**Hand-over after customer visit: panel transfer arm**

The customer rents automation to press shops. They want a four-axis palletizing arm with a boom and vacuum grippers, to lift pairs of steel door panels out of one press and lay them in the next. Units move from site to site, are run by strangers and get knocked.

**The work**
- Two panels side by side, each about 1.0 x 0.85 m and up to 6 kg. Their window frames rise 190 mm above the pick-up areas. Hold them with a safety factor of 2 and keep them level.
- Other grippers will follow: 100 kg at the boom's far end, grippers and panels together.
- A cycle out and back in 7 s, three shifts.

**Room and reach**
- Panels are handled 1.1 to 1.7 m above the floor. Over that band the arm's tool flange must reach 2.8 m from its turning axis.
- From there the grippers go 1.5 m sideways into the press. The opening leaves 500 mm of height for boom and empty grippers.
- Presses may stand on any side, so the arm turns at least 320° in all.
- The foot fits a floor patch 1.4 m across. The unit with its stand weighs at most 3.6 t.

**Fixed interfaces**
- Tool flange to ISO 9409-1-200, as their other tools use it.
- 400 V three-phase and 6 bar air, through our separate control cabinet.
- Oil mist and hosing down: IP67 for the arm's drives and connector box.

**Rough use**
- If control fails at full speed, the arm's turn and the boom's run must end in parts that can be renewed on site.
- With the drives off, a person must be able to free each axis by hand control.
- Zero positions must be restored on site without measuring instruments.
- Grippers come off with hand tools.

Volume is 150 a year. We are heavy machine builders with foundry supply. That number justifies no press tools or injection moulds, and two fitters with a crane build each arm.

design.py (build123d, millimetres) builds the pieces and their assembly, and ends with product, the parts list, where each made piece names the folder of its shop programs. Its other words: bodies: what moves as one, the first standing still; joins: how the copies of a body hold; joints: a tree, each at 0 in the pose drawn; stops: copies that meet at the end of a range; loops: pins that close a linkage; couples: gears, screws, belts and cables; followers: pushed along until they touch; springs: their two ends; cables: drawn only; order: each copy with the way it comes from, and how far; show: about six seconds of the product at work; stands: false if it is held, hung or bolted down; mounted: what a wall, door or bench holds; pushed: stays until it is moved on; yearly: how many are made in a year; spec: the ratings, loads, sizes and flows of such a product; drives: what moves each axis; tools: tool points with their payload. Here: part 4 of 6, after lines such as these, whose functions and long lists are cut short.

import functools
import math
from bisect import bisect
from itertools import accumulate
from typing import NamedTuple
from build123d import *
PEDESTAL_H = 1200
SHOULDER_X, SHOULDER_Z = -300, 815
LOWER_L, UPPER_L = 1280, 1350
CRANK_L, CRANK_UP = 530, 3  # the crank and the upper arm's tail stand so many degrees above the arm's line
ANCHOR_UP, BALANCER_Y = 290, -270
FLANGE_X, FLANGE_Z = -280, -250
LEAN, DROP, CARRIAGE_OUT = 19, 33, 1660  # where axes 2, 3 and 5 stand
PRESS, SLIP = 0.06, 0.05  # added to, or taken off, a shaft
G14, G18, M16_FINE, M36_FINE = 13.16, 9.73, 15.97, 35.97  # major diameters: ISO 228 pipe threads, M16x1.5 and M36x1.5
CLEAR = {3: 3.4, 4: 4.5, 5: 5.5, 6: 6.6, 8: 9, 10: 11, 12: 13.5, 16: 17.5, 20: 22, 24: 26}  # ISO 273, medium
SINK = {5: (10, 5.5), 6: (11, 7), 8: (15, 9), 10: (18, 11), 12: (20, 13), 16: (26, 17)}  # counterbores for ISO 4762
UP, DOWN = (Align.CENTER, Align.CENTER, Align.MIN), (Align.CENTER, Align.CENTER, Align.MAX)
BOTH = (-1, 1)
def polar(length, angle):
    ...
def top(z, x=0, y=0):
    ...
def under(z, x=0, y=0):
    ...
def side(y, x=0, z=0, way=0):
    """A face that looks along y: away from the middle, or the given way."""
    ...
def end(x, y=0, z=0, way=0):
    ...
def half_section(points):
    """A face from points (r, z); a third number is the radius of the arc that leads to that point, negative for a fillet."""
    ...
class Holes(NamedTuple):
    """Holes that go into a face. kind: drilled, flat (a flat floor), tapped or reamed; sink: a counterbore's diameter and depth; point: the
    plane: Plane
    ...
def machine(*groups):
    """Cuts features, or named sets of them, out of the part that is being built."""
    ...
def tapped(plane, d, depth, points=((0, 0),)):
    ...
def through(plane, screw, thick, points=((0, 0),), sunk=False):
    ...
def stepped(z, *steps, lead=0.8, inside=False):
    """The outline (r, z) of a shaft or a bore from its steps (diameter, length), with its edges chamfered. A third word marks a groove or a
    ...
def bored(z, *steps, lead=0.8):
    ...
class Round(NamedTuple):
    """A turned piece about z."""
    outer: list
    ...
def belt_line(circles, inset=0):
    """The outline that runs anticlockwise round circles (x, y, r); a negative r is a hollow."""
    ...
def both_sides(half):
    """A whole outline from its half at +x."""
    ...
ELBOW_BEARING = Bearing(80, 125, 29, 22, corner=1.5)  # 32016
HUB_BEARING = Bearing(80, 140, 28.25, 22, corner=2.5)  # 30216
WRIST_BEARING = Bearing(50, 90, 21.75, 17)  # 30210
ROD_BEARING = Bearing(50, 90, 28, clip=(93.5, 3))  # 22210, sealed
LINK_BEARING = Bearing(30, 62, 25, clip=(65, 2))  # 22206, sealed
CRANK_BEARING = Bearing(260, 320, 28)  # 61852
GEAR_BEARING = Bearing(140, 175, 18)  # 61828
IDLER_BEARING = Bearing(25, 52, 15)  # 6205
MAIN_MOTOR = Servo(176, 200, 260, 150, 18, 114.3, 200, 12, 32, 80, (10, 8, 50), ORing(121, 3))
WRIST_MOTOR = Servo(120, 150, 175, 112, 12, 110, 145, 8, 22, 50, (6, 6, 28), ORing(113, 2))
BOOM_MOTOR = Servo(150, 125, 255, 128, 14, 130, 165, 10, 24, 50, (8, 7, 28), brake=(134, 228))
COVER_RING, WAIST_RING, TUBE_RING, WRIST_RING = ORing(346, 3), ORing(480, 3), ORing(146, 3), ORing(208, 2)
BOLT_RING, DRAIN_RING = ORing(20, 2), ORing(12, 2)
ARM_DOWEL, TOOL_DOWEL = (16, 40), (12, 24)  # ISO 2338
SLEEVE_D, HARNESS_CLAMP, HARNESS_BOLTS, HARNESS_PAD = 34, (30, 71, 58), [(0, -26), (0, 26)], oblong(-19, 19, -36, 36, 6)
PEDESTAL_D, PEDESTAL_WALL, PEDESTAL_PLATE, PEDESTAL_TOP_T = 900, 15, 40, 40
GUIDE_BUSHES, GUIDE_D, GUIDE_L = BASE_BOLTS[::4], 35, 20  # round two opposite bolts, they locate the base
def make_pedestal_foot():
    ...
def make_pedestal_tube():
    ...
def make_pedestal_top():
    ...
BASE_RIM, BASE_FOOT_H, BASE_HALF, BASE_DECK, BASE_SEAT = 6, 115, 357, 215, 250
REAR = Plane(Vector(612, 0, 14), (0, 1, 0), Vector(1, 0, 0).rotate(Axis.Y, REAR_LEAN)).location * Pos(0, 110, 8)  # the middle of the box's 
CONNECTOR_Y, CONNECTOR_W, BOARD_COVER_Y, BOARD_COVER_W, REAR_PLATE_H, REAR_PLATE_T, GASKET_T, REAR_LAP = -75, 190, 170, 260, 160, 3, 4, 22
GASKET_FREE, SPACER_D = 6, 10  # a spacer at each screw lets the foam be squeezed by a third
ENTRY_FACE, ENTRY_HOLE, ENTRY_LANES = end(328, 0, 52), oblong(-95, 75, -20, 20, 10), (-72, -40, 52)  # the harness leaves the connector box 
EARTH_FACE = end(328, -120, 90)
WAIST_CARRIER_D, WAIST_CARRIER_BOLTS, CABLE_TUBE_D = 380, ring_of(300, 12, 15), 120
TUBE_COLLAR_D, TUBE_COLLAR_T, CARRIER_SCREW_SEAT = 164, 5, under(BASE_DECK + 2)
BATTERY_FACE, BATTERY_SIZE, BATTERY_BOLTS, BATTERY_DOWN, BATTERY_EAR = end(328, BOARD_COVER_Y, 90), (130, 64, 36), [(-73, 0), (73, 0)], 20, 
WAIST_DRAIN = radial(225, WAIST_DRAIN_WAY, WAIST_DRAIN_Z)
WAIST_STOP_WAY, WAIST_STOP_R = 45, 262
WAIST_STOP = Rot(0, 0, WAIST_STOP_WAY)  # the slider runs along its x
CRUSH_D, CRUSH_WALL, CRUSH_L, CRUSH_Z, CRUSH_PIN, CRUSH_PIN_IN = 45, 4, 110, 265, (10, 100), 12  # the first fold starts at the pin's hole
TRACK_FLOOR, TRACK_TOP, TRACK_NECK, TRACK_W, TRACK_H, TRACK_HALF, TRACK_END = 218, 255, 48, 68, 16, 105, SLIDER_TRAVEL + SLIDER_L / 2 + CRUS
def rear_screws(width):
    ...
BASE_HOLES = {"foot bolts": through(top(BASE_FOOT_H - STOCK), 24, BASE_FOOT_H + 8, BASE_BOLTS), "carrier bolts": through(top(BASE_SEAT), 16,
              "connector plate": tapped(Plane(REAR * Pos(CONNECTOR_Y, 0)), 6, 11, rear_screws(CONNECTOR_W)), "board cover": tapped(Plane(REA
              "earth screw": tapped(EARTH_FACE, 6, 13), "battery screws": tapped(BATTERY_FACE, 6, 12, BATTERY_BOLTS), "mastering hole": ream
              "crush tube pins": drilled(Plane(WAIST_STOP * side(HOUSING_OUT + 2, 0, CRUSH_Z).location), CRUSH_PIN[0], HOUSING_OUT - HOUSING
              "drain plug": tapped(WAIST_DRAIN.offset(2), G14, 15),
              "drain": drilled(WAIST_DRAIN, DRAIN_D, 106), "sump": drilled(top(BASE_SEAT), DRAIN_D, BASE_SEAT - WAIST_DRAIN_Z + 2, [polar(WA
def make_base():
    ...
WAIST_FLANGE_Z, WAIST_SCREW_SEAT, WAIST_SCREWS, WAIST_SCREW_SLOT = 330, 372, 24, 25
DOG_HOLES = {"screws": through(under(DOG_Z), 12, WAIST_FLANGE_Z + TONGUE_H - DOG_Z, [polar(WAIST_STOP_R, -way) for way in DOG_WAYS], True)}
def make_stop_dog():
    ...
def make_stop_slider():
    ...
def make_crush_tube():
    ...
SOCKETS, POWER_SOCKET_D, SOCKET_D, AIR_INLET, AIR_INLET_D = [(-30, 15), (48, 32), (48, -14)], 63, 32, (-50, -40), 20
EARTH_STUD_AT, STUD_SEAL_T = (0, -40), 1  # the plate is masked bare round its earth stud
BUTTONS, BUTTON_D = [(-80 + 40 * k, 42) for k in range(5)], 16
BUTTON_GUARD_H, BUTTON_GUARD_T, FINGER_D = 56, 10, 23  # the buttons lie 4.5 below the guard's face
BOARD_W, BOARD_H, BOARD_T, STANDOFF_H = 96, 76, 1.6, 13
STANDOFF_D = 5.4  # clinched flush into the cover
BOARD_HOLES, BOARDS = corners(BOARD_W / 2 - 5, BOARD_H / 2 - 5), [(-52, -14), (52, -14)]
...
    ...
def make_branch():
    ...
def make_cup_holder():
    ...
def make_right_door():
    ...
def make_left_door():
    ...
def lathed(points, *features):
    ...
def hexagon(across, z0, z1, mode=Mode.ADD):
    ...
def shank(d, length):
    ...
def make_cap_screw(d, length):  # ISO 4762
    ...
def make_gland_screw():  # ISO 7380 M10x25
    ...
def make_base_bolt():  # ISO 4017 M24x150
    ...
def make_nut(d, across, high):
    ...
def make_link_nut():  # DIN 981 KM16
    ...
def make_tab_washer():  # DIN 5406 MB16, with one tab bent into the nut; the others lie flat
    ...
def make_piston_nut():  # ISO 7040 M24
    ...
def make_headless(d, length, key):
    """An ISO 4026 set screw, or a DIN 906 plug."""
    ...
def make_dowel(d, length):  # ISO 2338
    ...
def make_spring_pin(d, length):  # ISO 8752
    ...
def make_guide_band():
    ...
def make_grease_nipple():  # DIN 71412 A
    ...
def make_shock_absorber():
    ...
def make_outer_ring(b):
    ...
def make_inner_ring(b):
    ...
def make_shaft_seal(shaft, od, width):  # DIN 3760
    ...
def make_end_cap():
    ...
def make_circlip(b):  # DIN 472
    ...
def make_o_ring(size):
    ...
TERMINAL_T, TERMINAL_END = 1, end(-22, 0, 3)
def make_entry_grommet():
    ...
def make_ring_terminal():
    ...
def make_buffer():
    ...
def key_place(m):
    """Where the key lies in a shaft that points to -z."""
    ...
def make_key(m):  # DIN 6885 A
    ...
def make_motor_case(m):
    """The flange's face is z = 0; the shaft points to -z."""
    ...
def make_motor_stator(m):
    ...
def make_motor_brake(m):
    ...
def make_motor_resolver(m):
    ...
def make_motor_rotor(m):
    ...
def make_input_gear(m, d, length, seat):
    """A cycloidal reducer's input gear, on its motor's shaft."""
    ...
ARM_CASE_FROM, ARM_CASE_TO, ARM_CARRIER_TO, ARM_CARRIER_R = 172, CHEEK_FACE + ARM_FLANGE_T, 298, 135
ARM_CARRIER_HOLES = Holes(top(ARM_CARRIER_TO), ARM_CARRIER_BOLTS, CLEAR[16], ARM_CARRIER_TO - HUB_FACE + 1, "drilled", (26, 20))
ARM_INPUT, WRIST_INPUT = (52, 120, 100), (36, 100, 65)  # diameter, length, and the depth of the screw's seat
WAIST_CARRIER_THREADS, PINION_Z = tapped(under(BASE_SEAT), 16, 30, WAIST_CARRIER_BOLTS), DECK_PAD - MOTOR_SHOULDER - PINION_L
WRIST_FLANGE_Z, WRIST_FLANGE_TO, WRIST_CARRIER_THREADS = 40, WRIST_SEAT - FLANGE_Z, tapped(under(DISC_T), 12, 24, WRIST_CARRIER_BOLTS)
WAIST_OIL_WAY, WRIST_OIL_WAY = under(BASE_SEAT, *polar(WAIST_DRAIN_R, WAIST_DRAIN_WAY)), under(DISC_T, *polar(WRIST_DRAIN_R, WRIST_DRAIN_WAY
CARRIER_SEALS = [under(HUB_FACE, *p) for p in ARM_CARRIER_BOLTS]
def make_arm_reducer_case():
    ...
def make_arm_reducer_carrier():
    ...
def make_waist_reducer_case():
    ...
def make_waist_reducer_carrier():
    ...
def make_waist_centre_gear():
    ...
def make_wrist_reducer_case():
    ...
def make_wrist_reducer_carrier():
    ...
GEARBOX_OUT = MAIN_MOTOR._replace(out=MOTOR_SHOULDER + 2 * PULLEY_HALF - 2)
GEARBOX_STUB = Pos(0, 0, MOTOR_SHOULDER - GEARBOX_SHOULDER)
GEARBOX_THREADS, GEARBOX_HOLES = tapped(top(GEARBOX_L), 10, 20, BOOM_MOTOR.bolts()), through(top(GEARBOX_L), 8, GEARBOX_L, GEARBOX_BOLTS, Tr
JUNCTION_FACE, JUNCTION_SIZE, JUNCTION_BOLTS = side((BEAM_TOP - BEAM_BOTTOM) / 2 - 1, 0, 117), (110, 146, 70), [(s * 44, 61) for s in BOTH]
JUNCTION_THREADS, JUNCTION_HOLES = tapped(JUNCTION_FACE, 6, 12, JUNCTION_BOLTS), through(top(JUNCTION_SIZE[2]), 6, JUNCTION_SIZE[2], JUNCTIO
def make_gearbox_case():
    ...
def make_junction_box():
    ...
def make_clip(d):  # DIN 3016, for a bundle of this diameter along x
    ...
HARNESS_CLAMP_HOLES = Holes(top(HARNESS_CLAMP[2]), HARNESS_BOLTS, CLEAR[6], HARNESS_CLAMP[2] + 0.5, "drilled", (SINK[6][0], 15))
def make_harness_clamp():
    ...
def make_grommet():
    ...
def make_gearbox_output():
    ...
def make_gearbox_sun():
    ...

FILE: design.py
def make_drive_pulley():
    r, step = PULLEY_R - BELT_LAND, 360 / PULLEY_TEETH
    with BuildPart() as pulley:
        with BuildSketch():
            Polygon(*[polar(r - deep, (k + 0.5 + t) * step) for k in range(PULLEY_TEETH) for t, deep in ((-0.39, 0), (-0.27, BELT_TOOTH + 0.1), (0.27, BELT_TOOTH + 0.1), (0.39, 0))], align=None)
        extrude(amount=PULLEY_HALF, both=True)
        with Locations((0, 0, PULLEY_HALF - 1), (0, 0, 1 - PULLEY_HALF)):
            Cylinder(r + 4, 2)
        Cylinder(GEARBOX_OUT.shaft / 2, 2 * PULLEY_HALF, mode=Mode.SUBTRACT)
        keyway(GEARBOX_OUT, -PULLEY_HALF, PULLEY_HALF)
    return pulley.part


def make_belt():
    """The drive pulley turns about z at the origin, the idler at -x."""
    span, wrap = PULLEY_Y - IDLER_Y, math.pi * PULLEY_R

    def point(s, inward):
        lap, s = divmod(s, span + wrap)
        x, y = (-s, PULLEY_R - inward) if s < span else Vector(*polar(PULLEY_R - inward, 90 + 180 * (s - span) / wrap)).add((-span, 0, 0)).to_tuple()[:2]
        return (-span - x, -y) if lap else (x, y)

    tooth = ((-3.65, BELT_LAND), (-2.5, BELT_LAND + BELT_TOOTH), (2.5, BELT_LAND + BELT_TOOTH), (3.65, BELT_LAND))
    inside = Wire.make_polygon([point((k + 0.5) * BELT_PITCH + u, h) for k in range(round(2 * (span + wrap) / BELT_PITCH)) for u, h in tooth])
    with BuildPart() as belt:
        extrude(Pos(0, 0, -BELT_W / 2) * Face(belt_line([(0, 0, PULLEY_R + BELT_BACK), (-span, 0, PULLEY_R + BELT_BACK)]), [inside]), BELT_W, dir=(0, 0, 1), clean=False)
    return belt.part


def rail_section(play):
    w, n, h = RAIL_W / 2 + play, 8.3 + play, RAIL_H
    return Plane.YZ * Face(Wire.make_polygon(both_sides([(w, -play), (w, 0.45 * h), (n, 0.58 * h), (n, 0.68 * h), (w, 0.8 * h), (w, 0.95 * h + play), (w - 1.1, h + play)])))


RAIL_HOLES, BLOCK_THREADS = Holes(top(RAIL_H), RAIL_BOLTS, 7, RAIL_H + 1, "flat", (11, 9)), tapped(top(BLOCK_H), 6, 8, BLOCK_BOLTS)


def make_rail():
    with BuildPart() as rail:
        extrude(rail_section(0), RAIL_L / 2, both=True)
        machine(RAIL_HOLES)
    return rail.part


def make_rail_block():
    with BuildPart() as block:
        with Locations((0, 0, 5.5)):
            Box(58, 48, BLOCK_H - 5.5, align=UP)
            Box(84, 46, BLOCK_H - 7.5, align=UP)  # end caps with wipers
        extrude(rail_section(0.05), 50, both=True, mode=Mode.SUBTRACT)
        machine(BLOCK_THREADS)
    return block.part


VALVE_HOLES, EJECTOR_HOLES = through(top(20), 6, 20, VALVE_BOLTS), through(top(EJECTOR_SIZE[2]), 6, EJECTOR_SIZE[2], EJECTOR_BOLTS, True)


def make_valve_block():
    wide, long, high = VALVE_SIZE
    with BuildPart() as block:
        Box(wide, long, 20, align=UP)
        Box(wide - 10, long - 40, high - 20, align=UP)
        with GridLocations(1, 21, 1, 4):
            Box(wide, 18, high, align=UP)
        machine(VALVE_HOLES)
    return block.part


BOOM_PLUG_HOLES, CHAIN_THREADS = through(top(BOOM_PLUG_FOOT), 5, BOOM_PLUG_FOOT, BOOM_PLUG_BOLTS), tapped(under(0), 4, 12, CHAIN_BOLTS)
CONDUIT_ELBOW, CONDUIT_ELBOW_OUT, CONDUIT_ELBOW_LEG = Pos(0, 0, 74) * Rot(10, 0, 0), 135, 60
CONDUIT_MOUTH = CONDUIT_ELBOW * side(CONDUIT_ELBOW_LEG, -CONDUIT_ELBOW_OUT).location
SERVICE_BOX_HOLES, BATTERY_HOLES = through(top(SERVICE_BOX_SIZE[2]), 6, SERVICE_BOX_SIZE[2], SERVICE_BOX_BOLTS), through(top(BATTERY_EAR), 6, BATTERY_EAR, BATTERY_BOLTS)


def make_boom_connector():
    wide, long, high = BOOM_PLUG_SIZE
    with BuildPart() as connector:
        Box(wide, long + 26, BOOM_PLUG_FOOT, align=UP)
        Box(wide, long, high / 2 - 2, align=UP)  # housing
        Box(wide - 4, long - 4, high, align=UP)  # hood
        fillet(connector.edges().filter_by(Axis.Z).group_by(Axis.Z)[-1], 5)
        with BuildLine(Plane(CONDUIT_ELBOW)) as bend:
            FilletPolyline((0, 0), (-CONDUIT_ELBOW_OUT, 0), (-CONDUIT_ELBOW_OUT, CONDUIT_ELBOW_LEG), radius=45)
        with BuildSketch(Plane(CONDUIT_ELBOW * end(0, way=-1).location)):
            Circle(SLEEVE_D / 2 + 4)
        sweep(path=bend.line)
        with Locations(CONDUIT_MOUTH, CONDUIT_ELBOW * end(-BOOM_PLUG_SIZE[0] / 2 - 12).location):  # the elbow's nuts
            Cylinder(SLEEVE_D / 2 + 7, 14, align=DOWN)
        machine(BOOM_PLUG_HOLES)
    return connector.part


def make_chain_bracket():
    with BuildPart() as bracket:
        Box(*CHAIN_BRACKET, align=UP)
        with Locations((0, 0, CHAIN_H / 2)):
            Box(17, CHAIN_BRACKET[1], 14, mode=Mode.SUBTRACT)
        machine(CHAIN_THREADS)
    return bracket.part


def make_service_box():
    wide, long, high = SERVICE_BOX_SIZE
    with BuildPart() as box:
        for z, thick, inset in ((0, high - 11, 0), (high - 11, 1, 1), (high - 10, 10, 0)):  # body, seam and lid
            with BuildSketch(top(z)):
                RectangleRounded(wide - 2 * inset, long - 2 * inset, 8 - inset)
            extrude(amount=thick)
        machine(SERVICE_BOX_HOLES)
    return box.part


def make_battery():
    with BuildPart() as pack:
        with Locations((0, -BATTERY_DOWN)):
            Box(*BATTERY_SIZE, align=UP)
        fillet(pack.edges().filter_by(Axis.Y).group_by(Axis.Z)[-1], 14)
        Box(2 * BATTERY_BOLTS[1][0] + 16, 18, BATTERY_EAR, align=UP)
        machine(BATTERY_HOLES)
    return pack.part


def make_ejector():
    with BuildPart() as ejector:
        Box(*EJECTOR_SIZE, align=UP)
        fillet(ejector.edges().filter_by(Axis.Z), 5)
        machine(EJECTOR_HOLES)
    return ejector.part


def make_index_plunger():
    with BuildPart() as plunger:
        revolve(half_section([*shank(8, 20)[:3], (4, -12), (M16_FINE / 2, -12), (M16_FINE / 2, 0), (6, 0), (6, 14), (15.5, 18), (15.5, 28), (12, 32), (0, 32)]))
        hexagon(19, 0, 8)
    return plunger.part


def make_rod_plug():
    return lathed([*shank(SIDE_ROD_D - 2 * SIDE_ROD_WALL, 14), (SIDE_ROD_D / 2, 0), (SIDE_ROD_D / 2, 4), (SIDE_ROD_D / 2 - 2, 6), (0, 6)])


def make_cup_fitting():
    with BuildPart() as fitting:
        Cylinder(G14 / 2, 9.5, align=UP)
        hexagon(17, -6, 0)
        Cylinder(6.5, 14, align=DOWN)
        Cylinder(3, 40, mode=Mode.SUBTRACT)
    return fitting.part


def make_cup():
    return lathed([(6.5, -6), (6.5, -15), (22, -19), (CUP_D / 2 - 4, -CUP_H), (CUP_D / 2, -CUP_H), (25, -14), (13, -10), (13, -6)])


def make_hose_fitting():
    with BuildPart() as fitting:
        Cylinder(G18 / 2, 6, align=DOWN)
        hexagon(13, 0, 6)
        Cylinder(6, CUP_VALVE_L, align=UP)
        Cylinder(2.5, 3 * CUP_VALVE_L, mode=Mode.SUBTRACT)
    return fitting.part


def make_oil_plug():  # DIN 908 G1/4
    with BuildPart() as plug:
        revolve(half_section([*shank(G14, 11), (9, 0), (9, 3), (0, 3)]))
        hexagon(6, -3, 3, Mode.SUBTRACT)
    return plug.part


def make_panel_part(d, behind, high, hollow):
    """A socket, bulkhead fitting or button: a collar on the panel at z = 0, its thread behind."""
    return lathed([*shank(d, behind), (d / 2 + 3, 0), (d / 2 + 3, 3), (d / 2 - 1, 3), (d / 2 - 1, high), (d / 2 - 3, high), (d / 2 - 3, high - hollow), (0, high - hollow)])


def make_air_inlet():
    return make_panel_part(AIR_INLET_D, 24, 12, 14) - Cylinder(4.5, 60)


def make_standoff():
    return lathed([(0, -REAR_PLATE_T), (STANDOFF_D / 2, -REAR_PLATE_T), (STANDOFF_D / 2, STANDOFF_H), (1.5, STANDOFF_H), (1.5, STANDOFF_H - 8), (0, STANDOFF_H - 8)])


# ---------------------------------------------------------------- where the links stand
def on(place, plane):
    return place * plane.location


def point_of(place, *at):
    return (place * Pos(*at)).position


def seats(place, holes, lift=0):
    return [place * seat * Pos(0, 0, lift) for seat in holes.seats()]


def spots(place, points, lift=0):
    return [place * Pos(*p, lift) for p in points]


FLIP, HALF_TURN, ALONG_X = Rot(180, 0, 0), Rot(0, 0, 180), end(0, way=1).location
LEFTWARD, RIGHTWARD = [side(0, way=s).location for s in BOTH]
BASE = Pos(0, 0, PEDESTAL_H)
SHOULDER = BASE * Pos(SHOULDER_X, 0, SHOULDER_Z)
ALONG_LOWER, ALONG_UPPER = Rot(0, -90 - LEAN, 0), Rot(0, -DROP, 0)
LOWER, CRANK = SHOULDER * ALONG_LOWER, SHOULDER * Rot(0, -DROP - CRANK_UP, 0)
ELBOW = Pos(point_of(LOWER, LOWER_L, 0, 0))
UPPER = ELBOW * ALONG_UPPER
WRIST = Pos(point_of(UPPER, -UPPER_L, 0, 0))
BOOM = WRIST * Pos(FLANGE_X, 0, FLANGE_Z)
CARRIAGE = BOOM * Pos(0, -CARRIAGE_OUT, 0)
TOOLING = CARRIAGE * Pos(0, 0, TOOLING_Z)
SHOULDERS, ELBOWS, NOSES = [[place * LEFTWARD, place * RIGHTWARD] for place in (SHOULDER, LOWER * Pos(LOWER_L, 0, 0), WRIST)]
CARRIERS = [LOWER * LEFTWARD, CRANK * RIGHTWARD]
COVERS = [place * Pos(0, 0, ARM_CASE_TO) for place in SHOULDERS]
MAIN_MOTORS = [on(BASE, WAIST_MOTOR_PAD) * Rot(0, 0, -90), COVERS[0] * Pos(0, 0, COVER_PAD), COVERS[1] * Pos(0, 0, COVER_PAD) * HALF_TURN]
MAIN_ROTORS = [on(BASE, WAIST_MOTOR_PAD) * Rot(0, 0, 180 + WAIST_MOTOR_WAY), *MAIN_MOTORS[1:]]
PINION = MAIN_ROTORS[0] * Pos(0, 0, PINION_Z - DECK_PAD)
MOTOR_4, GEARBOX = on(WRIST, WRIST_MOTOR_PAD) * Rot(0, 0, 90), on(BOOM, GEARBOX_FACE)
MOTOR_5, JUNCTION = GEARBOX * Pos(0, 0, GEARBOX_L) * Rot(0, 0, 90), on(GEARBOX, JUNCTION_FACE)
PULLEY, IDLER_AT = [on(BOOM, end(0, y, PULLEY_Z, 1)) for y in (PULLEY_Y, IDLER_Y)]
ROD_PINS = [CRANK * Pos(CRANK_L, 0, 0) * LEFTWARD, UPPER * Pos(TAIL[0], 0, TAIL[1]) * LEFTWARD]
DRIVE_ROD = Pos(ROD_PINS[0].position) * ALONG_LOWER * LEFTWARD
DRIVE_EYES = spots(DRIVE_ROD, [(0, 0), (LOWER_L, 0)])
LINK_PINS = [on(BASE, ROD_EAR_FACE), on(ELBOW, LINK_REAR_FACE), on(ELBOW, LINK_FRONT_FACE), on(WRIST, LEVER_FACE)]
ROD_EYES = [Pos(point_of(pin, 0, 0, LINK_GAP)) * way for pin, way in zip(LINK_PINS, (ALONG_LOWER * RIGHTWARD, ALONG_LOWER * RIGHTWARD * HALF_TURN, ALONG_UPPER * LEFTWARD * HALF_TURN, ALONG_UPPER * RIGHTWARD))]
ANCHOR = SHOULDER * Pos(0, BALANCER_Y, ANCHOR_UP)
BALANCER_TOP = Plane(point_of(ELBOW, 0, BALANCER_Y, 0), ANCHOR.position - point_of(ELBOW, 0, BALANCER_Y, 0), (0, -1, 0)).location
BALANCER_EYES = [BALANCER_TOP, BALANCER_TOP * Pos(balancer_length(LEAN), 0) * HALF_TURN]
BALANCER = BALANCER_TOP * ALONG_X
PIN_WASHERS = [*(pin * Pos(0, 0, LINK_GAP + LINK_BEARING.width / 2) for pin in LINK_PINS), PINION * FLIP, PULLEY * FLIP * Pos(0, 0, PULLEY_HALF)]
EYE_WASHERS = [place * Pos(0, 0, ROD_BEARING.width / 2) for place in BALANCER_EYES]
HUB_BEARINGS = [ELBOWS[1] * Pos(0, 0, LINK_CONE_IN + HUB_BEARING.width) * FLIP, ELBOWS[1] * Pos(0, 0, LINK_CONE_OUT - HUB_BEARING.width)]
LINK_NUTS = [elbow * Pos(0, 0, seat) for elbow, seat in zip(ELBOWS, NUT_SEATS)]
DOG, SLIDER, ARM_STOP_PINS = BASE * WAIST_STOP * HALF_TURN, BASE * WAIST_STOP * Pos(0, WAIST_STOP_R), [on(BASE, side(0, *p, 1)) for p in ARM_STOPS]
CRUSH_TUBES = [SLIDER * Pos(s * TRACK_END, 0, CRUSH_Z) * Rot(0, -s * 90, 0) for s in BOTH]
ARM_DOWELS = [*(place for carrier in CARRIERS for place in spots(carrier, ARM_CARRIER_DOWELS, HUB_FACE)), *seats(CRANK, CRANK_HOLES["weight dowels"])]
TOOL_DOWELS = [place for points, z in ((WRIST_CARRIER_DOWEL, DISC_T), (TOOL_DOWEL_AT, 0), (TOOL_DOWEL_AT, -DRUM_H), (ADAPTER_DOWELS, BEAM_TOP - 1)) for place in spots(BOOM, points, z)]
NIPPLES = [on(UPPER, ELBOW_NIPPLE), on(UPPER, NOSE_NIPPLE), on(ELBOW, LINK_NIPPLE), on(BALANCER, GLAND_NIPPLE)]
GUARD, BATTERY, BOOM_PLUG = on(UPPER, side(GUARD_Y)), on(BASE, BATTERY_FACE), BOOM * Pos(*BOOM_PLUG_AT, -DRUM_H)
SERVICE_BOX = GUARD * SERVICE_BOX_AT * Pos(0, 0, GUARD_T)
ROD_BEARINGS, LINK_BEARINGS = [place * Pos(0, 0, -ROD_BEARING.width / 2) for place in DRIVE_EYES + BALANCER_EYES], [place * Pos(0, 0, -LINK_BEARING.width / 2) for place in ROD_EYES]
IDLER_BEARINGS = [IDLER_AT * turn * Pos(0, 0, IDLER_LAND) for turn in (Pos(), FLIP)]
CONNECTORS, BOARD_COVER = [BASE * REAR * Pos(y, 0, GASKET_T) for y in (CONNECTOR_Y, BOARD_COVER_Y)]
EARTH_STUD = CONNECTORS * Pos(*EARTH_STUD_AT)
EARTH_TERMINALS = [on(BASE, EARTH_FACE), EARTH_STUD * HALF_TURN * FLIP]
BOARD_PLACES = [place * Rot(0, 180, 0) for place in spots(BOARD_COVER, BOARDS, -STANDOFF_H)]
STANDOFFS = [place for board in spots(BOARD_COVER, BOARDS, -STANDOFF_H) for place in spots(board, BOARD_HOLES)]
RAILS = [on(BOOM, end(s * BEAM_HALF, RAIL_Y, RAIL_Z)) for s in (1, -1)]
END_PLATES = [on(BOOM, side(BEAM_TIP)), on(BOOM, side(BEAM_HEEL)) * HALF_TURN]
STOPS = [BOOM * Pos(0, y, BEAM_BOTTOM + STOP_HOUSED) * turn * LEFTWARD for y, turn in zip(STOP_Y, (HALF_TURN, Pos()))]
ABSORBERS = [place for stop in STOPS for place in seats(stop, STOP_FRONT["absorber threads"])]
FLOOR, VALVES = CARRIAGE * Pos(0, 0, FLOOR_TOP - FLOOR_T), BOOM * Pos(*VALVE_AT, -DRUM_H)
EJECTORS = [FLOOR * Pos(s * EJECTOR_X, 0) * FLIP for s in (1, -1)]
WINGS = [TOOLING, TOOLING * HALF_TURN]
ARMS = [wing * ALONG_X for wing in WINGS]
GRIPS = [on(arm, flat.plane) for arm in ARMS for flat in GRIP_FLATS]
YOKES = [arm * place for arm in ARMS for place in (Pos(0, 0, YOKE_AT + YOKE_T / 2) * Rot(0, 180, 0), Pos(0, 0, YOKE_AT + CROSSARM_L + 1.5 * YOKE_T))]
LIMBS = [wing * Pos(x, 0) * turn for wing in WINGS for x in BRANCH_AT for turn in (Pos(), HALF_TURN)]
BRANCH_CLAMPS = [place * Pos(0, SIDE_ROD_X, SIDE_ROD_Y) * ALONG_X * Rot(0, 0, BRANCH_LEAN - 90) for place in LIMBS]
HOLDERS = [place * Pos(0, CUP_Y, CUP_Z) for place in LIMBS]
CLIPS, CLIP_D = [*(on(BASE, clip) for clip in DECK_CLIPS), ARMS[1] * Pos(*SIDE_CLIP, SIDE_OUT) * Rot(0, 0, -90)], 22
BRACKET = on(UPPER, BRACKET_FACE)

HARNESS_CLAMPS = [(body, on(place, face)) for body, place, faces in (("frame", BASE, [DECK_CLAMP]), ("lower arm", LOWER, LOWER_CLAMPS), ("upper arm", UPPER, UPPER_CLAMPS), ("upper arm", BRACKET, [BRACKET_CLAMP]),
                                                                     ("wrist", WRIST, WRIST_CLAMPS)) for face in faces]
DOORS = TOOLING * Pos(0, 0, CUP_Z + HOLDER_BOTTOM - CUP_H + 1)  # the cups' lips give 1 mm

# ISO 4762 screws, class 12.9, set in threadlocker but for the earth screws: thread, length, and the places of their heads
SCREWS = {
    "Waist case screw": (12, 50, [on(BASE, under(WAIST_SCREW_SEAT, *p)) for p in WAIST_CASE_BOLTS[2:]]),
    "Waist stop screw": (12, 110, seats(DOG, DOG_HOLES["screws"])),
    "Waist carrier screw": (16, 60, spots(on(BASE, CARRIER_SCREW_SEAT), WAIST_CARRIER_BOLTS)),
    "Rear plate screw": (6, 16, spots(CONNECTORS, rear_screws(CONNECTOR_W), REAR_PLATE_T) + spots(BOARD_COVER, BOARD_COVER_SCREWS, REAR_PLATE_T)),
    "Button guard screw": (6, 25, spots(BOARD_COVER, BUTTON_GUARD_SCREWS, REAR_PLATE_T + BUTTON_GUARD_T)),
    "Battery screw": (6, 12, seats(BATTERY, BATTERY_HOLES)),
    "Earth screw": (6, 12, [on(BASE, EARTH_FACE.offset(TERMINAL_T)), EARTH_STUD * Pos(0, 0, REAR_PLATE_T + STUD_SEAL_T)]),
    "Board screw": (3, 6, [place * FLIP * Pos(0, 0, BOARD_T) for place in STANDOFFS]),
    "Main motor screw": (12, 35, [place for motor in MAIN_MOTORS for place in spots(motor, MAIN_MOTOR.bolts(), MAIN_MOTOR.flange)]),
    "Input gear screw": (10, 40, [motor * FLIP * Pos(0, 0, ARM_INPUT[2]) for motor in MAIN_MOTORS[1:]]),
    "Arm carrier screw": (16, 140, [place for carrier in CARRIERS for place in seats(carrier, ARM_CARRIER_HOLES)]),
    "Cover screw": (12, 70, [place for cover in COVERS for place in seats(cover, COVER_OUTSIDE["cover screws"])]),
    "Journal screw": (16, 90, seats(CARRIERS[1], JOURNAL_HOLES["crank bolts"])),
    "Weight screw": (20, 70, seats(CRANK, WEIGHT_HOLES["weight bolts"], CRANK_FLANGE)),
    "Arm cover screw": (6, 12, seats(LOWER, LOWER_HOLES["cover screws"], ARM_COVER_T)),
    "Ear pin screw": (16, 160, seats(BASE, FRAME_LEFT["rod pin screw"])),
    "Link pin screw": (16, 40, [pin * FLIP * Pos(0, 0, PIN_SCREW_SEAT) for pin in LINK_PINS[1:]]),
    "Elbow screw": (12, 45, [place for elbow in ELBOWS for place in seats(elbow, ELBOW_FLANGE_HOLES["flange screws"])]),
    "Pin head screw": (8, 20, [place for pin, face in zip(ROD_PINS + NOSES[:1], (CLEVIS_FACE, CLEVIS_FACE, WRIST_FACE)) for place in seats(pin, pin_head_holes(face))]),
    "Thimble screw": (16, 40, [pin * Pos(0, 0, face - SINK[16][1]) for pin, face in zip(ROD_PINS + NOSES[:1], (CLEVIS_FACE, CLEVIS_FACE, WRIST_FACE))]),
    "Washer screw": (10, 25, [place * Pos(0, 0, WASHER_T) for place in PIN_WASHERS + EYE_WASHERS]),
    "Guard screw": (8, 16, seats(UPPER, UPPER_LEFT["guard screws"], GUARD_T)),
    "Service box screw": (6, 55, seats(SERVICE_BOX, SERVICE_BOX_HOLES)),
    "Wrist case screw": (10, 45, spots(on(BOOM, under(WRIST_FLANGE_Z)), WRIST_CASE_BOLTS)),
    "Wrist motor screw": (8, 25, spots(MOTOR_4, WRIST_MOTOR.bolts(), WRIST_MOTOR.flange)),
    "Wrist gear screw": (6, 30, [MOTOR_4 * FLIP * Pos(0, 0, WRIST_INPUT[2])]),
    "Disc screw": (12, 35, seats(BOOM, DISC_HOLES["carrier bolts"])),
    "Tool screw": (12, 120, seats(BOOM * Pos(0, 0, BEAM_TOP), ADAPTER_HOLES["tool bolts"])),
    "Adapter screw": (10, 40, spots(BOOM, ADAPTER_BOLTS, -DRUM_H)),
    "Valve screw": (6, 35, seats(VALVES, VALVE_HOLES)),
    "Boom connector screw": (5, 20, seats(BOOM_PLUG, BOOM_PLUG_HOLES)),
    "Rail screw": (6, 25, [place for rail in RAILS for place in seats(rail, RAIL_HOLES)]),
    "Gearbox screw": (8, 75, seats(GEARBOX, GEARBOX_HOLES)),
    "Junction screw": (6, 70, seats(JUNCTION, JUNCTION_HOLES)),
    "Tray screw": (5, 10, seats(BOOM * TRAY_AT, TRAY_SCREWS)),
    "Chain screw": (4, 12, seats(BOOM * TRAY_AT, TRAY_HOLES["chain screws"]) + seats(CARRIAGE * TOW_AT, TOW_HOLES["chain screws"])),
    "Tow arm screw": (6, 16, seats(CARRIAGE * TOW_AT, TOW_HOLES["side screws"])),
    "Clip screw": (6, 12, [clip * Pos(0, 0, 2) for clip in CLIPS]),
    "Harness screw": (6, 55, [place for _, clamp in HARNESS_CLAMPS for place in seats(clamp, HARNESS_CLAMP_HOLES)]),
    "Bracket screw": (8, 20, spots(BRACKET, BRACKET_BOLTS, BRACKET_T)),
    "Boom motor screw": (10, 30, spots(MOTOR_5, BOOM_MOTOR.bolts(), BOOM_MOTOR.flange)),
    "End plate screw": (8, 25, [place for plate in END_PLATES for place in spots(plate, END_BOLTS, END_PLATE_T)]),
    "Tension screw": (8, 100, spots(END_PLATES[0], [(s * TENSION_X, PULLEY_Z) for s in BOTH], END_PLATE_T)),  # their free thread draws the idler out
    "Belt cover screw": (4, 10, spots(BOOM, BELT_COVER_SCREWS, BEAM_TOP + BELT_COVER_T)),
    "Stop screw": (8, 70, [place for stop in STOPS for place in seats(stop, STOP_HOLES["stop screws"])]),
    "Block screw": (6, 30, [place for arm in ARMS for place in seats(arm * Pos(0, 0, SIDE_IN + SIDE_T / 2), SIDE_HOLES["block screws"])]),
    "Floor screw": (8, 35, seats(FLOOR, FLOOR_HOLES["side screws"])),
    "Belt clamp screw": (6, 50, seats(FLOOR, FLOOR_HOLES["clamp screws"])),
    "Ejector screw": (6, 55, [place for ejector in EJECTORS for place in seats(ejector, EJECTOR_HOLES)]),
    "Socket screw": (8, 30, [place for arm in ARMS for place in spots(arm, SOCKET_BOLTS, SIDE_OUT + SOCKET_FLANGE_T)]),
    "Spigot screw": (10, 50, [place for arm in ARMS for place in spots(arm, SPIGOT_BOLTS, YOKE_AT + YOKE_T)]),
    "Crossarm screw": (8, 40, [place for yoke in YOKES for place in seats(yoke, YOKE_HOLES["crossarm screws"])]),
    "Yoke pinch screw": (8, 40, [yoke * place for yoke in YOKES for place in YOKE_PINCH.places()]),
    "Branch pinch screw": (8, 40, [clamp * BRANCH_PINCH.places()[0] for clamp in BRANCH_CLAMPS]),
}


def at(places, piece, lift=0):
    return [place * Pos(0, 0, lift) * piece for place in places]


def screws(name):
    d, length, places = SCREWS[name]
    return at(places, make_cap_screw(d, length))


if __name__ == "__main__":
    assembly = Compound(children=[
        Location() * make_pedestal_foot(),  # Pedestal foot-1
        Pos(0, 0, PEDESTAL_PLATE) * make_pedestal_tube(),  # Pedestal tube-1
        Pos(0, 0, PEDESTAL_H - PEDESTAL_TOP_T) * make_pedestal_top(),  # Pedestal top-1
        *at(spots(BASE, GUIDE_BUSHES), turned(Round(stepped(0, (GUIDE_D, GUIDE_L), lead=1.5), bored(0, (CLEAR[24], GUIDE_L)))), -GUIDE_L / 2),  # Guide bush
        BASE * make_base(),  # Base-1
        SLIDER * Pos(0, 0, TRACK_FLOOR) * LEFTWARD * make_stop_slider(),  # Stop slider-1
        *at(CRUSH_TUBES, make_crush_tube()),  # Crush tube
        *at([on(tube, side(0, 0, CRUSH_PIN_IN, 1)) for tube in CRUSH_TUBES], make_spring_pin(*CRUSH_PIN), -CRUSH_PIN[1] / 2),  # Crush tube pin
        DOG * make_stop_dog(),  # Stop dog-1
        *at([on(BASE, WAIST_DRAIN), on(BOOM, WRIST_DRAIN)], make_headless(G14, 10, 7)),  # Drain plug
        *at([on(BASE, WAIST_OIL_WAY), on(BOOM, WRIST_OIL_WAY)], make_o_ring(DRAIN_RING)),  # Drain O-ring
        BATTERY * make_battery(),  # Battery-1
        *at(seats(BASE, BASE_HOLES["foot bolts"]), make_base_bolt()),  # Base bolt
        CONNECTORS * Pos(0, 0, -(GASKET_T + GASKET_FREE) / 2) * make_connector_gasket(),  # Connector gasket-1
        CONNECTORS * make_connector_plate(),  # Connector plate-1
        *at(spots(CONNECTORS, SOCKETS[:1]), make_panel_part(POWER_SOCKET_D, 24, 14, 11), REAR_PLATE_T),  # Power socket
        *at(spots(CONNECTORS, SOCKETS[:1]), make_nut(POWER_SOCKET_D, 70, 6), -6),  # Power socket nut
        *at(spots(CONNECTORS, SOCKETS[1:]), make_panel_part(SOCKET_D, 24, 12, 9), REAR_PLATE_T),  # Signal socket
        *at(spots(CONNECTORS, SOCKETS[1:]), make_nut(SOCKET_D, 36, 4), -4),  # Socket nut
        *at(spots(CONNECTORS, [AIR_INLET]), make_air_inlet(), REAR_PLATE_T),  # Air inlet
        *at(spots(CONNECTORS, [AIR_INLET]), make_nut(AIR_INLET_D, 24, 3), -3),  # Air inlet nut
        BOARD_COVER * Pos(0, 0, -(GASKET_T + GASKET_FREE) / 2) * make_cover_gasket(),  # Cover gasket-1
        *at(spots(CONNECTORS, rear_screws(CONNECTOR_W)) + spots(BOARD_COVER, rear_screws(BOARD_COVER_W)), bar(SPACER_D, GASKET_T, 6.4), -GASKET_T),  # Plate spacer
        BOARD_COVER * make_board_cover(),  # Board cover-1
        BOARD_COVER * Pos(0, 0, REAR_PLATE_T) * make_button_guard(),  # Button guard-1
        *at(spots(BOARD_COVER, BUTTONS), make_panel_part(BUTTON_D, 24, 4, -1.5), REAR_PLATE_T),  # Brake button
        *at(spots(BOARD_COVER, BUTTONS), make_nut(BUTTON_D, 19, 2.5), -2.5),  # Button nut
        *at([place * FLIP for place in STANDOFFS], make_standoff(), -STANDOFF_H),  # Standoff
        *at(EARTH_TERMINALS, make_ring_terminal()),  # Earth terminal
        *at(EARTH_TERMINALS[1:], make_nut(6, 10, 5.2), TERMINAL_T),  # Earth nut
        *at([EARTH_STUD], bar(11, STUD_SEAL_T, 6.7), REAR_PLATE_T),  # Stud seal
        on(BASE, ENTRY_FACE) * make_entry_grommet(),  # Entry grommet-1
        BOARD_PLACES[0] * make_measurement_board(),  # Measurement board-1
        BOARD_PLACES[1] * make_brake_board(),  # Brake board-1
        BASE * make_cable_tube(),  # Cable tube-1
        on(BASE, under(BASE_SEAT)) * make_o_ring(TUBE_RING),  # Tube O-ring-1
        on(BASE, top(FRAME_SEAT)) * make_o_ring(WAIST_RING),  # Waist O-ring-1
        BASE * make_waist_reducer_carrier(),  # Waist reducer carrier-1
        BASE * make_waist_reducer_case(),  # Waist reducer case-1
        BASE * Rot(0, 0, WAIST_MOTOR_WAY + 180 / CENTRE_TEETH) * make_waist_centre_gear(),  # Waist centre gear-1
        BASE * Pos(0, 0, GEAR_ROOF) * make_outer_ring(GEAR_BEARING),  # Gear bearing outer-1
        BASE * Pos(0, 0, GEAR_ROOF) * make_inner_ring(GEAR_BEARING),  # Gear bearing inner-1
        BASE * make_frame(),  # Frame-1
        *at(ARM_STOP_PINS, make_arm_stop_pin()),  # Arm stop pin
        *at(ARM_STOP_PINS, bar(ARM_SLEEVE_D, ARM_SLEEVE_L, ARM_SLEEVE_BORE), ARM_STOP_END),  # Stop sleeve
        BASE * Pos(0, 0, DECK_PAD - 12) * make_shaft_seal(CABLE_TUBE_D, 150, 12),  # Waist seal-1
        *at(MAIN_MOTORS, make_motor_case(MAIN_MOTOR)),  # Main motor case
        *at([place * FLIP for place in MAIN_MOTORS], make_o_ring(MAIN_MOTOR.ring)),  # Flange O-ring
        *at(MAIN_MOTORS, make_motor_stator(MAIN_MOTOR)),  # Main motor stator
        *at(MAIN_MOTORS, make_motor_brake(MAIN_MOTOR)),  # Main motor brake
        *at(MAIN_MOTORS, make_motor_resolver(MAIN_MOTOR)),  # Main motor resolver
        *at(MAIN_ROTORS, make_motor_rotor(MAIN_MOTOR)),  # Main motor rotor
        *at([*(rotor * key_place(MAIN_MOTOR) for rotor in MAIN_ROTORS), GEARBOX * GEARBOX_STUB * key_place(GEARBOX_OUT)], make_key(MAIN_MOTOR)),  # Main key
        PINION * make_waist_pinion(),  # Waist pinion-1
        *at(MAIN_ROTORS[1:], make_input_gear(MAIN_MOTOR, *ARM_INPUT)),  # Arm input gear
        *at(SHOULDERS, make_arm_reducer_case()),  # Arm reducer case
        *at(CARRIERS, make_arm_reducer_carrier()),  # Arm reducer carrier
        *at([on(carrier, face) for carrier in CARRIERS for face in CARRIER_SEALS], make_o_ring(BOLT_RING)),  # Carrier O-ring
        *at(ARM_DOWELS, make_dowel(*ARM_DOWEL), -ARM_DOWEL[1] / 2),  # Arm dowel
        *at(COVERS, make_o_ring(COVER_RING)),  # Cover O-ring
        *at(COVERS, make_shoulder_cover()),  # Shoulder cover
        *at([*seats(BASE, FRAME_HOLES["oil plugs"]), *(place for cover in COVERS for place in seats(cover, COVER_OUTSIDE["oil plugs"])), *seats(WRIST, WRIST_HOLES["oil plug"])], make_oil_plug()),  # Oil plug
        *at([*seats(BASE, FRAME_HOLES["buffers"]), *seats(LOWER, LOWER_HOLES["buffers"])], make_buffer()),  # Buffer
        LOWER * make_lower_arm(),  # Lower arm-1
        on(LOWER, ARM_COVER_FACE) * make_arm_cover(),  # Arm cover-1
        CRANK * make_crank(),  # Crank-1

        CARRIERS[1] * make_crank_journal(),  # Crank journal-1
        CARRIERS[1] * Pos(0, 0, CRANK_BEARING_Y) * make_outer_ring(CRANK_BEARING),  # Crank bearing outer-1
        CARRIERS[1] * Pos(0, 0, CRANK_BEARING_Y) * make_inner_ring(CRANK_BEARING),  # Crank bearing inner-1
        CRANK * make_counterweight(),  # Counterweight-1
        DRIVE_ROD * make_drive_rod(),  # Drive rod-1
        *at(ROD_BEARINGS, make_outer_ring(ROD_BEARING)),  # Rod bearing outer
        *at(ROD_BEARINGS, make_inner_ring(ROD_BEARING)),  # Rod bearing inner
        *at(ROD_BEARINGS, make_circlip(ROD_BEARING), ROD_BEARING.width),  # Rod circlip
        *at(ROD_PINS, make_rod_pin()),  # Rod pin
        *at(ROD_PINS, make_rod_thimble()),  # Rod thimble
        UPPER * make_upper_arm(),  # Upper arm-1
        GUARD * make_arm_guard(),  # Arm guard-1
        SERVICE_BOX * make_service_box(),  # Service box-1
        *at(spots(GUARD * SERVICE_BOX_AT * FLIP, SERVICE_BOX_BOLTS), make_nut(6, 10, 5.2)),  # Service box nut
        *at(NIPPLES, make_grease_nipple()),  # Grease nipple
        ELBOWS[1] * make_link_shaft(),  # Link shaft-1
        *at(ELBOWS, make_elbow_sleeve()),  # Elbow sleeve
        ELBOWS[1] * make_elbow_spacer(),  # Elbow spacer-1
        *at(ELBOWS, make_elbow_shim(), FORK_FACE),  # Elbow shim
        *at(ELBOWS, make_outer_ring(ELBOW_BEARING), ELBOW_CUP_Y),  # Elbow bearing outer
        *at(ELBOWS, make_inner_ring(ELBOW_BEARING), ELBOW_CUP_Y),  # Elbow bearing inner
        *at(ELBOWS, make_shaft_seal(ELBOW_PILOT - SLIP, ELBOW_BEARING.od, ELBOW_SEAL_W), ELBOW_HUB_HALF - ELBOW_SEAL_W),  # Elbow seal
        *at(HUB_BEARINGS, make_outer_ring(HUB_BEARING)),  # Hub bearing outer
        *at(HUB_BEARINGS, make_inner_ring(HUB_BEARING)),  # Hub bearing inner
        ELBOWS[1] * Pos(0, 0, LINK_HUB_IN + 12) * FLIP * make_shaft_seal(HUB_SEAL_LAND, HUB_BEARING.od, 12),  # Hub seal-1
        on(ELBOW, LINK_PLANE) * make_elbow_link(),  # Elbow link-1
        ELBOWS[1] * Pos(0, 0, (LINK_CONE_IN + LINK_CONE_OUT) / 2) * make_hub_spacer(),  # Hub spacer-1
        *at(LINK_NUTS, make_tab_washer()),  # Tab washer
        *at(LINK_NUTS, make_link_nut(), TAB_WASHER_T),  # Link nut
        ELBOWS[1] * Pos(0, 0, LINK_HUB_OUT - 10) * make_end_cap(),  # Link cap-1
        *at(LINK_PINS, make_link_pin()),  # Link pin
        *at(ROD_EYES, make_rod_eye()),  # Rod eye
        *at([place * ALONG_X for place in ROD_EYES[:2]], make_rod_spigot(), EYE_L),  # Rod spigot
        ROD_EYES[0] * ALONG_X * Pos(0, 0, EYE_L + ROOT_GAP) * make_lower_rod(),  # Lower rod-1
        ROD_EYES[3] * ALONG_X * Pos(0, 0, EYE_L + ROOT_GAP) * make_upper_rod(),  # Upper rod-1
        *at(LINK_BEARINGS, make_outer_ring(LINK_BEARING)),  # Link bearing outer
        *at(LINK_BEARINGS, make_inner_ring(LINK_BEARING)),  # Link bearing inner
        *at(LINK_BEARINGS, make_circlip(LINK_BEARING), LINK_BEARING.width),  # Link circlip
        *at(PIN_WASHERS, make_pin_washer()),  # Pin washer
        on(BASE, ANCHOR_FACE) * make_anchor_pin(),  # Anchor pin-1
        *at(BALANCER_EYES, make_balancer_eye()),  # Balancer eye
        *at([place * Pos(BALANCER_EYE_L - STUD_PIN_IN, 0) for place in BALANCER_EYES], make_spring_pin(*STUD_PIN), -STUD_PIN[1] / 2),  # Stud pin
        *at(EYE_WASHERS, make_eye_washer()),  # Eye washer
        BALANCER * make_balancer_head(),  # Balancer head-1
        BALANCER * make_balancer_tube(),  # Balancer tube-1
        BALANCER * make_balancer_gland(),  # Balancer gland-1
        *at([on(BALANCER, face) for face in GLAND_FACES], make_gland_screw()),  # Gland screw
        BALANCER * Pos(0, 0, GLAND_FROM) * bar(BUSH_D, BUSH_L, PISTON_ROD_D + 0.08),  # Gland bush-1
        BALANCER * Pos(0, 0, PISTON_AT) * make_piston(),  # Piston-1
        BALANCER * Pos(0, 0, PISTON_AT) * make_piston_rod(),  # Piston rod-1
        BALANCER * Pos(0, 0, PISTON_AT - PISTON_T) * FLIP * make_piston_nut(),  # Piston nut-1
        BALANCER * Pos(0, 0, PISTON_AT - (PISTON_T + BAND_W) / 2) * make_guide_band(),  # Guide band-1
        BALANCER * Pos(0, 0, PISTON_AT) * make_spring_guide(),  # Spring guide-1
        BALANCER * Pos(0, 0, PISTON_AT) * make_outer_spring(),  # Outer spring-1
        BALANCER * Pos(0, 0, PISTON_AT + SPRING_STEP) * make_inner_spring(),  # Inner spring-1
        WRIST * make_wrist_housing(),  # Wrist housing-1
        NOSES[0] * make_wrist_pin(),  # Wrist pin-1
        NOSES[0] * make_wrist_thimble(),  # Wrist thimble-1
        NOSES[0] * make_wrist_spacer(),  # Wrist spacer-1
        *at(NOSES, make_outer_ring(WRIST_BEARING), WRIST_CUP_Y),  # Wrist bearing outer
        *at(NOSES, make_inner_ring(WRIST_BEARING), WRIST_CUP_Y),  # Wrist bearing inner
        *at(NOSES, make_shaft_seal(PIN_D - SLIP, WRIST_BEARING.od, WRIST_SEAL_W), NOSE_HALF - WRIST_SEAL_W),  # Wrist seal
        MOTOR_4 * make_motor_case(WRIST_MOTOR),  # Wrist motor case-1
        MOTOR_4 * FLIP * make_o_ring(WRIST_MOTOR.ring),  # Wrist flange O-ring-1
        MOTOR_4 * make_motor_stator(WRIST_MOTOR),  # Wrist motor stator-1
        MOTOR_4 * make_motor_brake(WRIST_MOTOR),  # Wrist motor brake-1
        MOTOR_4 * make_motor_resolver(WRIST_MOTOR),  # Wrist motor resolver-1
        MOTOR_4 * make_motor_rotor(WRIST_MOTOR),  # Wrist motor rotor-1
        MOTOR_4 * key_place(WRIST_MOTOR) * make_key(WRIST_MOTOR),  # Wrist key-1
        MOTOR_4 * make_input_gear(WRIST_MOTOR, *WRIST_INPUT),  # Wrist input gear-1
        BOOM * make_wrist_reducer_case(),  # Wrist reducer case-1
        on(BOOM, top(WRIST_FLANGE_TO)) * make_o_ring(WRIST_RING),  # Wrist O-ring-1
        BOOM * make_wrist_reducer_carrier(),  # Wrist reducer carrier-1
        BOOM * make_turning_disc(),  # Turning disc-1
        *at(TOOL_DOWELS, make_dowel(*TOOL_DOWEL), -TOOL_DOWEL[1] / 2),  # Tool dowel
        BOOM * make_adapter_drum(),  # Adapter drum-1
        BOOM * Pos(0, 0, BEAM_TOP) * make_adapter_plate(),  # Adapter plate-1
        VALVES * make_valve_block(),  # Valve block-1
        BOOM_PLUG * make_boom_connector(),  # Boom connector-1
        BOOM * make_beam(),  # Beam-1
        BOOM * Pos(0, 0, BEAM_TOP) * make_belt_cover(),  # Belt cover-1
        BOOM * TRAY_AT * make_hose_tray(),  # Hose tray-1
        *at([BOOM * Pos(CHAIN_X, CHAIN_FIXED, CHAIN_LOW), CARRIAGE * Pos(CHAIN_X, CHAIN_TOWED, CHAIN_HIGH)], make_chain_bracket()),  # Chain bracket
        CARRIAGE * TOW_AT * make_tow_arm(),  # Tow arm-1
        BRACKET * make_harness_bracket(),  # Harness bracket-1
        *at([place for _, place in HARNESS_CLAMPS], make_harness_clamp()),  # Harness clamp
        *at(CLIPS, make_clip(CLIP_D)),  # Cable clip
        on(WRIST, WRIST_GROMMET) * make_grommet(),  # Grommet-1
        *at(END_PLATES, make_end_plate()),  # End plate
        *at(STOPS, make_stop_block()),  # Stop block
        *at(ABSORBERS, make_shock_absorber()),  # Shock absorber
        *at(ABSORBERS, make_nut(M36_FINE, 46, 10), -STOP_T - 10),  # Absorber nut
        *at(RAILS, make_rail()),  # Rail
        *at([arm * Pos(s * BLOCK_Y, RAIL_Z - TOOLING_Z, BEAM_HALF) for arm in ARMS for s in BOTH], make_rail_block()),  # Rail block
        GEARBOX * make_gearbox_case(),  # Gearbox case-1
        GEARBOX * make_gearbox_output(),  # Gearbox output-1
        GEARBOX * Rot(0, 0, 90) * make_gearbox_sun(),  # Gearbox sun-1
        JUNCTION * make_junction_box(),  # Junction box-1
        MOTOR_5 * make_motor_case(BOOM_MOTOR),  # Boom motor case-1
        MOTOR_5 * make_motor_stator(BOOM_MOTOR),  # Boom motor stator-1
        MOTOR_5 * make_motor_brake(BOOM_MOTOR),  # Boom motor brake-1
        MOTOR_5 * make_motor_resolver(BOOM_MOTOR),  # Boom motor resolver-1
        MOTOR_5 * make_motor_rotor(BOOM_MOTOR),  # Boom motor rotor-1
        MOTOR_5 * key_place(BOOM_MOTOR) * make_key(BOOM_MOTOR),  # Boom key-1
        PULLEY * make_drive_pulley(),  # Drive pulley-1
        PULLEY * make_belt(),  # Belt-1
        IDLER_AT * make_idler(),  # Idler-1
        IDLER_AT * Rot(0, 0, 90) * make_idler_axle(),  # Idler axle-1
        *at(IDLER_BEARINGS, make_outer_ring(IDLER_BEARING)),  # Idler bearing outer
        *at(IDLER_BEARINGS, make_inner_ring(IDLER_BEARING)),  # Idler bearing inner
        *at(ARMS, make_carriage_side(), SIDE_IN + SIDE_T / 2),  # Carriage side
        FLOOR * make_carriage_floor(),  # Carriage floor-1
        CARRIAGE * Pos(0, 0, FLOOR_TOP + SADDLE_T / 2) * make_belt_saddle(),  # Belt saddle-1
        CARRIAGE * Pos(0, 0, PULLEY_Z - PULLEY_R + BELT_LAND + CLAMP_T / 2) * FLIP * make_belt_clamp(),  # Belt clamp-1
        *at(EJECTORS, make_ejector()),  # Ejector
        *at(ARMS, make_coupling_socket()),  # Coupling socket
        *at([on(arm, LOCK_FACE) for arm in ARMS], make_index_plunger()),  # Index plunger
        *at(GRIPS, make_headless(*GRIP_SCREW, 10), GRIP_SCREW[1]),  # Coupling screw
        *at(ARMS, make_coupling_spigot()),  # Coupling spigot
        *at(YOKES, make_yoke()),  # Yoke
        *at(ARMS, make_crossarm(), YOKE_AT + YOKE_T),  # Crossarm
        *at([arm * Pos(s * SIDE_ROD_X, SIDE_ROD_Y) for arm in ARMS for s in (1, -1)], make_side_rod(), SIDE_ROD_FROM),  # Side rod
        *at([arm * Pos(s * SIDE_ROD_X, SIDE_ROD_Y) for arm in ARMS for s in (1, -1)], make_rod_plug(), SIDE_ROD_FROM + SIDE_ROD_L),  # Rod plug
        *at(BRANCH_CLAMPS, make_branch_clamp()),  # Branch clamp
        *at([clamp * ALONG_X for clamp in BRANCH_CLAMPS], make_branch(), BRANCH_CLAMP_END),  # Branch
        *at([on(holder, HOLDER_FACE) for holder in HOLDERS], make_nut(12, 18, 6)),  # Holder nut
        *at(HOLDERS, make_cup_holder()),  # Cup holder
        *at([on(holder, HOLDER_PORT) for holder in HOLDERS], make_hose_fitting()),  # Hose fitting
        *at(HOLDERS, make_cup_fitting(), HOLDER_BOTTOM),  # Cup fitting
        *at(HOLDERS, make_cup(), HOLDER_BOTTOM),  # Cup
        DOORS * make_right_door(),  # Right door-1
        DOORS * make_left_door(),  # Left door-1
        *screws("Waist case screw"),  # Waist case screw
        *screws("Waist stop screw"),  # Waist stop screw
        *screws("Waist carrier screw"),  # Waist carrier screw
        *screws("Rear plate screw"),  # Rear plate screw
        *screws("Button guard screw"),  # Button guard screw
        *screws("Battery screw"),  # Battery screw
        *screws("Earth screw"),  # Earth screw
        *screws("Board screw"),  # Board screw
        *screws("Main motor screw"),  # Main motor screw
        *screws("Input gear screw"),  # Input gear screw
        *screws("Arm carrier screw"),  # Arm carrier screw
        *screws("Cover screw"),  # Cover screw
        *screws("Journal screw"),  # Journal screw
        *screws("Weight screw"),  # Weight screw
        *screws("Arm cover screw"),  # Arm cover screw
        *screws("Ear pin screw"),  # Ear pin screw
        *screws("Link pin screw"),  # Link pin screw
        *screws("Elbow screw"),  # Elbow screw
        *screws("Pin head screw"),  # Pin head screw
        *screws("Thimble screw"),  # Thimble screw
        *screws("Washer screw"),  # Washer screw
        *screws("Guard screw"),  # Guard screw
        *screws("Service box screw"),  # Service box screw
        *screws("Wrist case screw"),  # Wrist case screw
        *screws("Wrist motor screw"),  # Wrist motor screw
        *screws("Wrist gear screw"),  # Wrist gear screw
        *screws("Disc screw"),  # Disc screw
        *screws("Tool screw"),  # Tool screw
        *screws("Adapter screw"),  # Adapter screw
        *screws("Valve screw"),  # Valve screw
        *screws("Boom connector screw"),  # Boom connector screw
        *screws("Rail screw"),  # Rail screw
        *screws("Gearbox screw"),  # Gearbox screw
        *screws("Junction screw"),  # Junction screw
        *screws("Tray screw"),  # Tray screw
        *screws("Chain screw"),  # Chain screw
        *screws("Tow arm screw"),  # Tow arm screw
        *screws("Clip screw"),  # Clip screw
        *screws("Harness screw"),  # Harness screw
        *screws("Bracket screw"),  # Bracket screw
        *screws("Boom motor screw"),  # Boom motor screw
        *screws("End plate screw"),  # End plate screw
        *screws("Tension screw"),  # Tension screw
        *screws("Belt cover screw"),  # Belt cover screw
        *screws("Stop screw"),  # Stop screw
        *screws("Block screw"),  # Block screw
        *screws("Floor screw"),  # Floor screw
        *screws("Belt clamp screw"),  # Belt clamp screw
        *screws("Ejector screw"),  # Ejector screw
        *screws("Socket screw"),  # Socket screw
        *screws("Spigot screw"),  # Spigot screw
        *screws("Crossarm screw"),  # Crossarm screw
        *screws("Yoke pinch screw"),  # Yoke pinch screw
        *screws("Branch pinch screw"),  # Branch pinch screw
    ])


# ---------------------------------------------------------------- pieces
IRON, ALU, STRONG_ALU, PROFILE, MILD, S355, C45, ALLOY = "ductile iron", "aluminium 6061-T6", "aluminium 7075-T6", "aluminium 6063-T6", "mild steel S235", "structural steel S355", "steel C45", "alloy steel 42CrMo4"
WHITE, BROWN, SLATE, BLACK, CHARCOAL, GREY, BLUE, BRIGHT, BLACKENED = "#dcdce0 paint", "#463f3a paint", "#4c4c55 paint", "#151517 paint", "#38383a paint", "#77777c paint", "#2a2290 paint", "aluminium", "blackened steel"
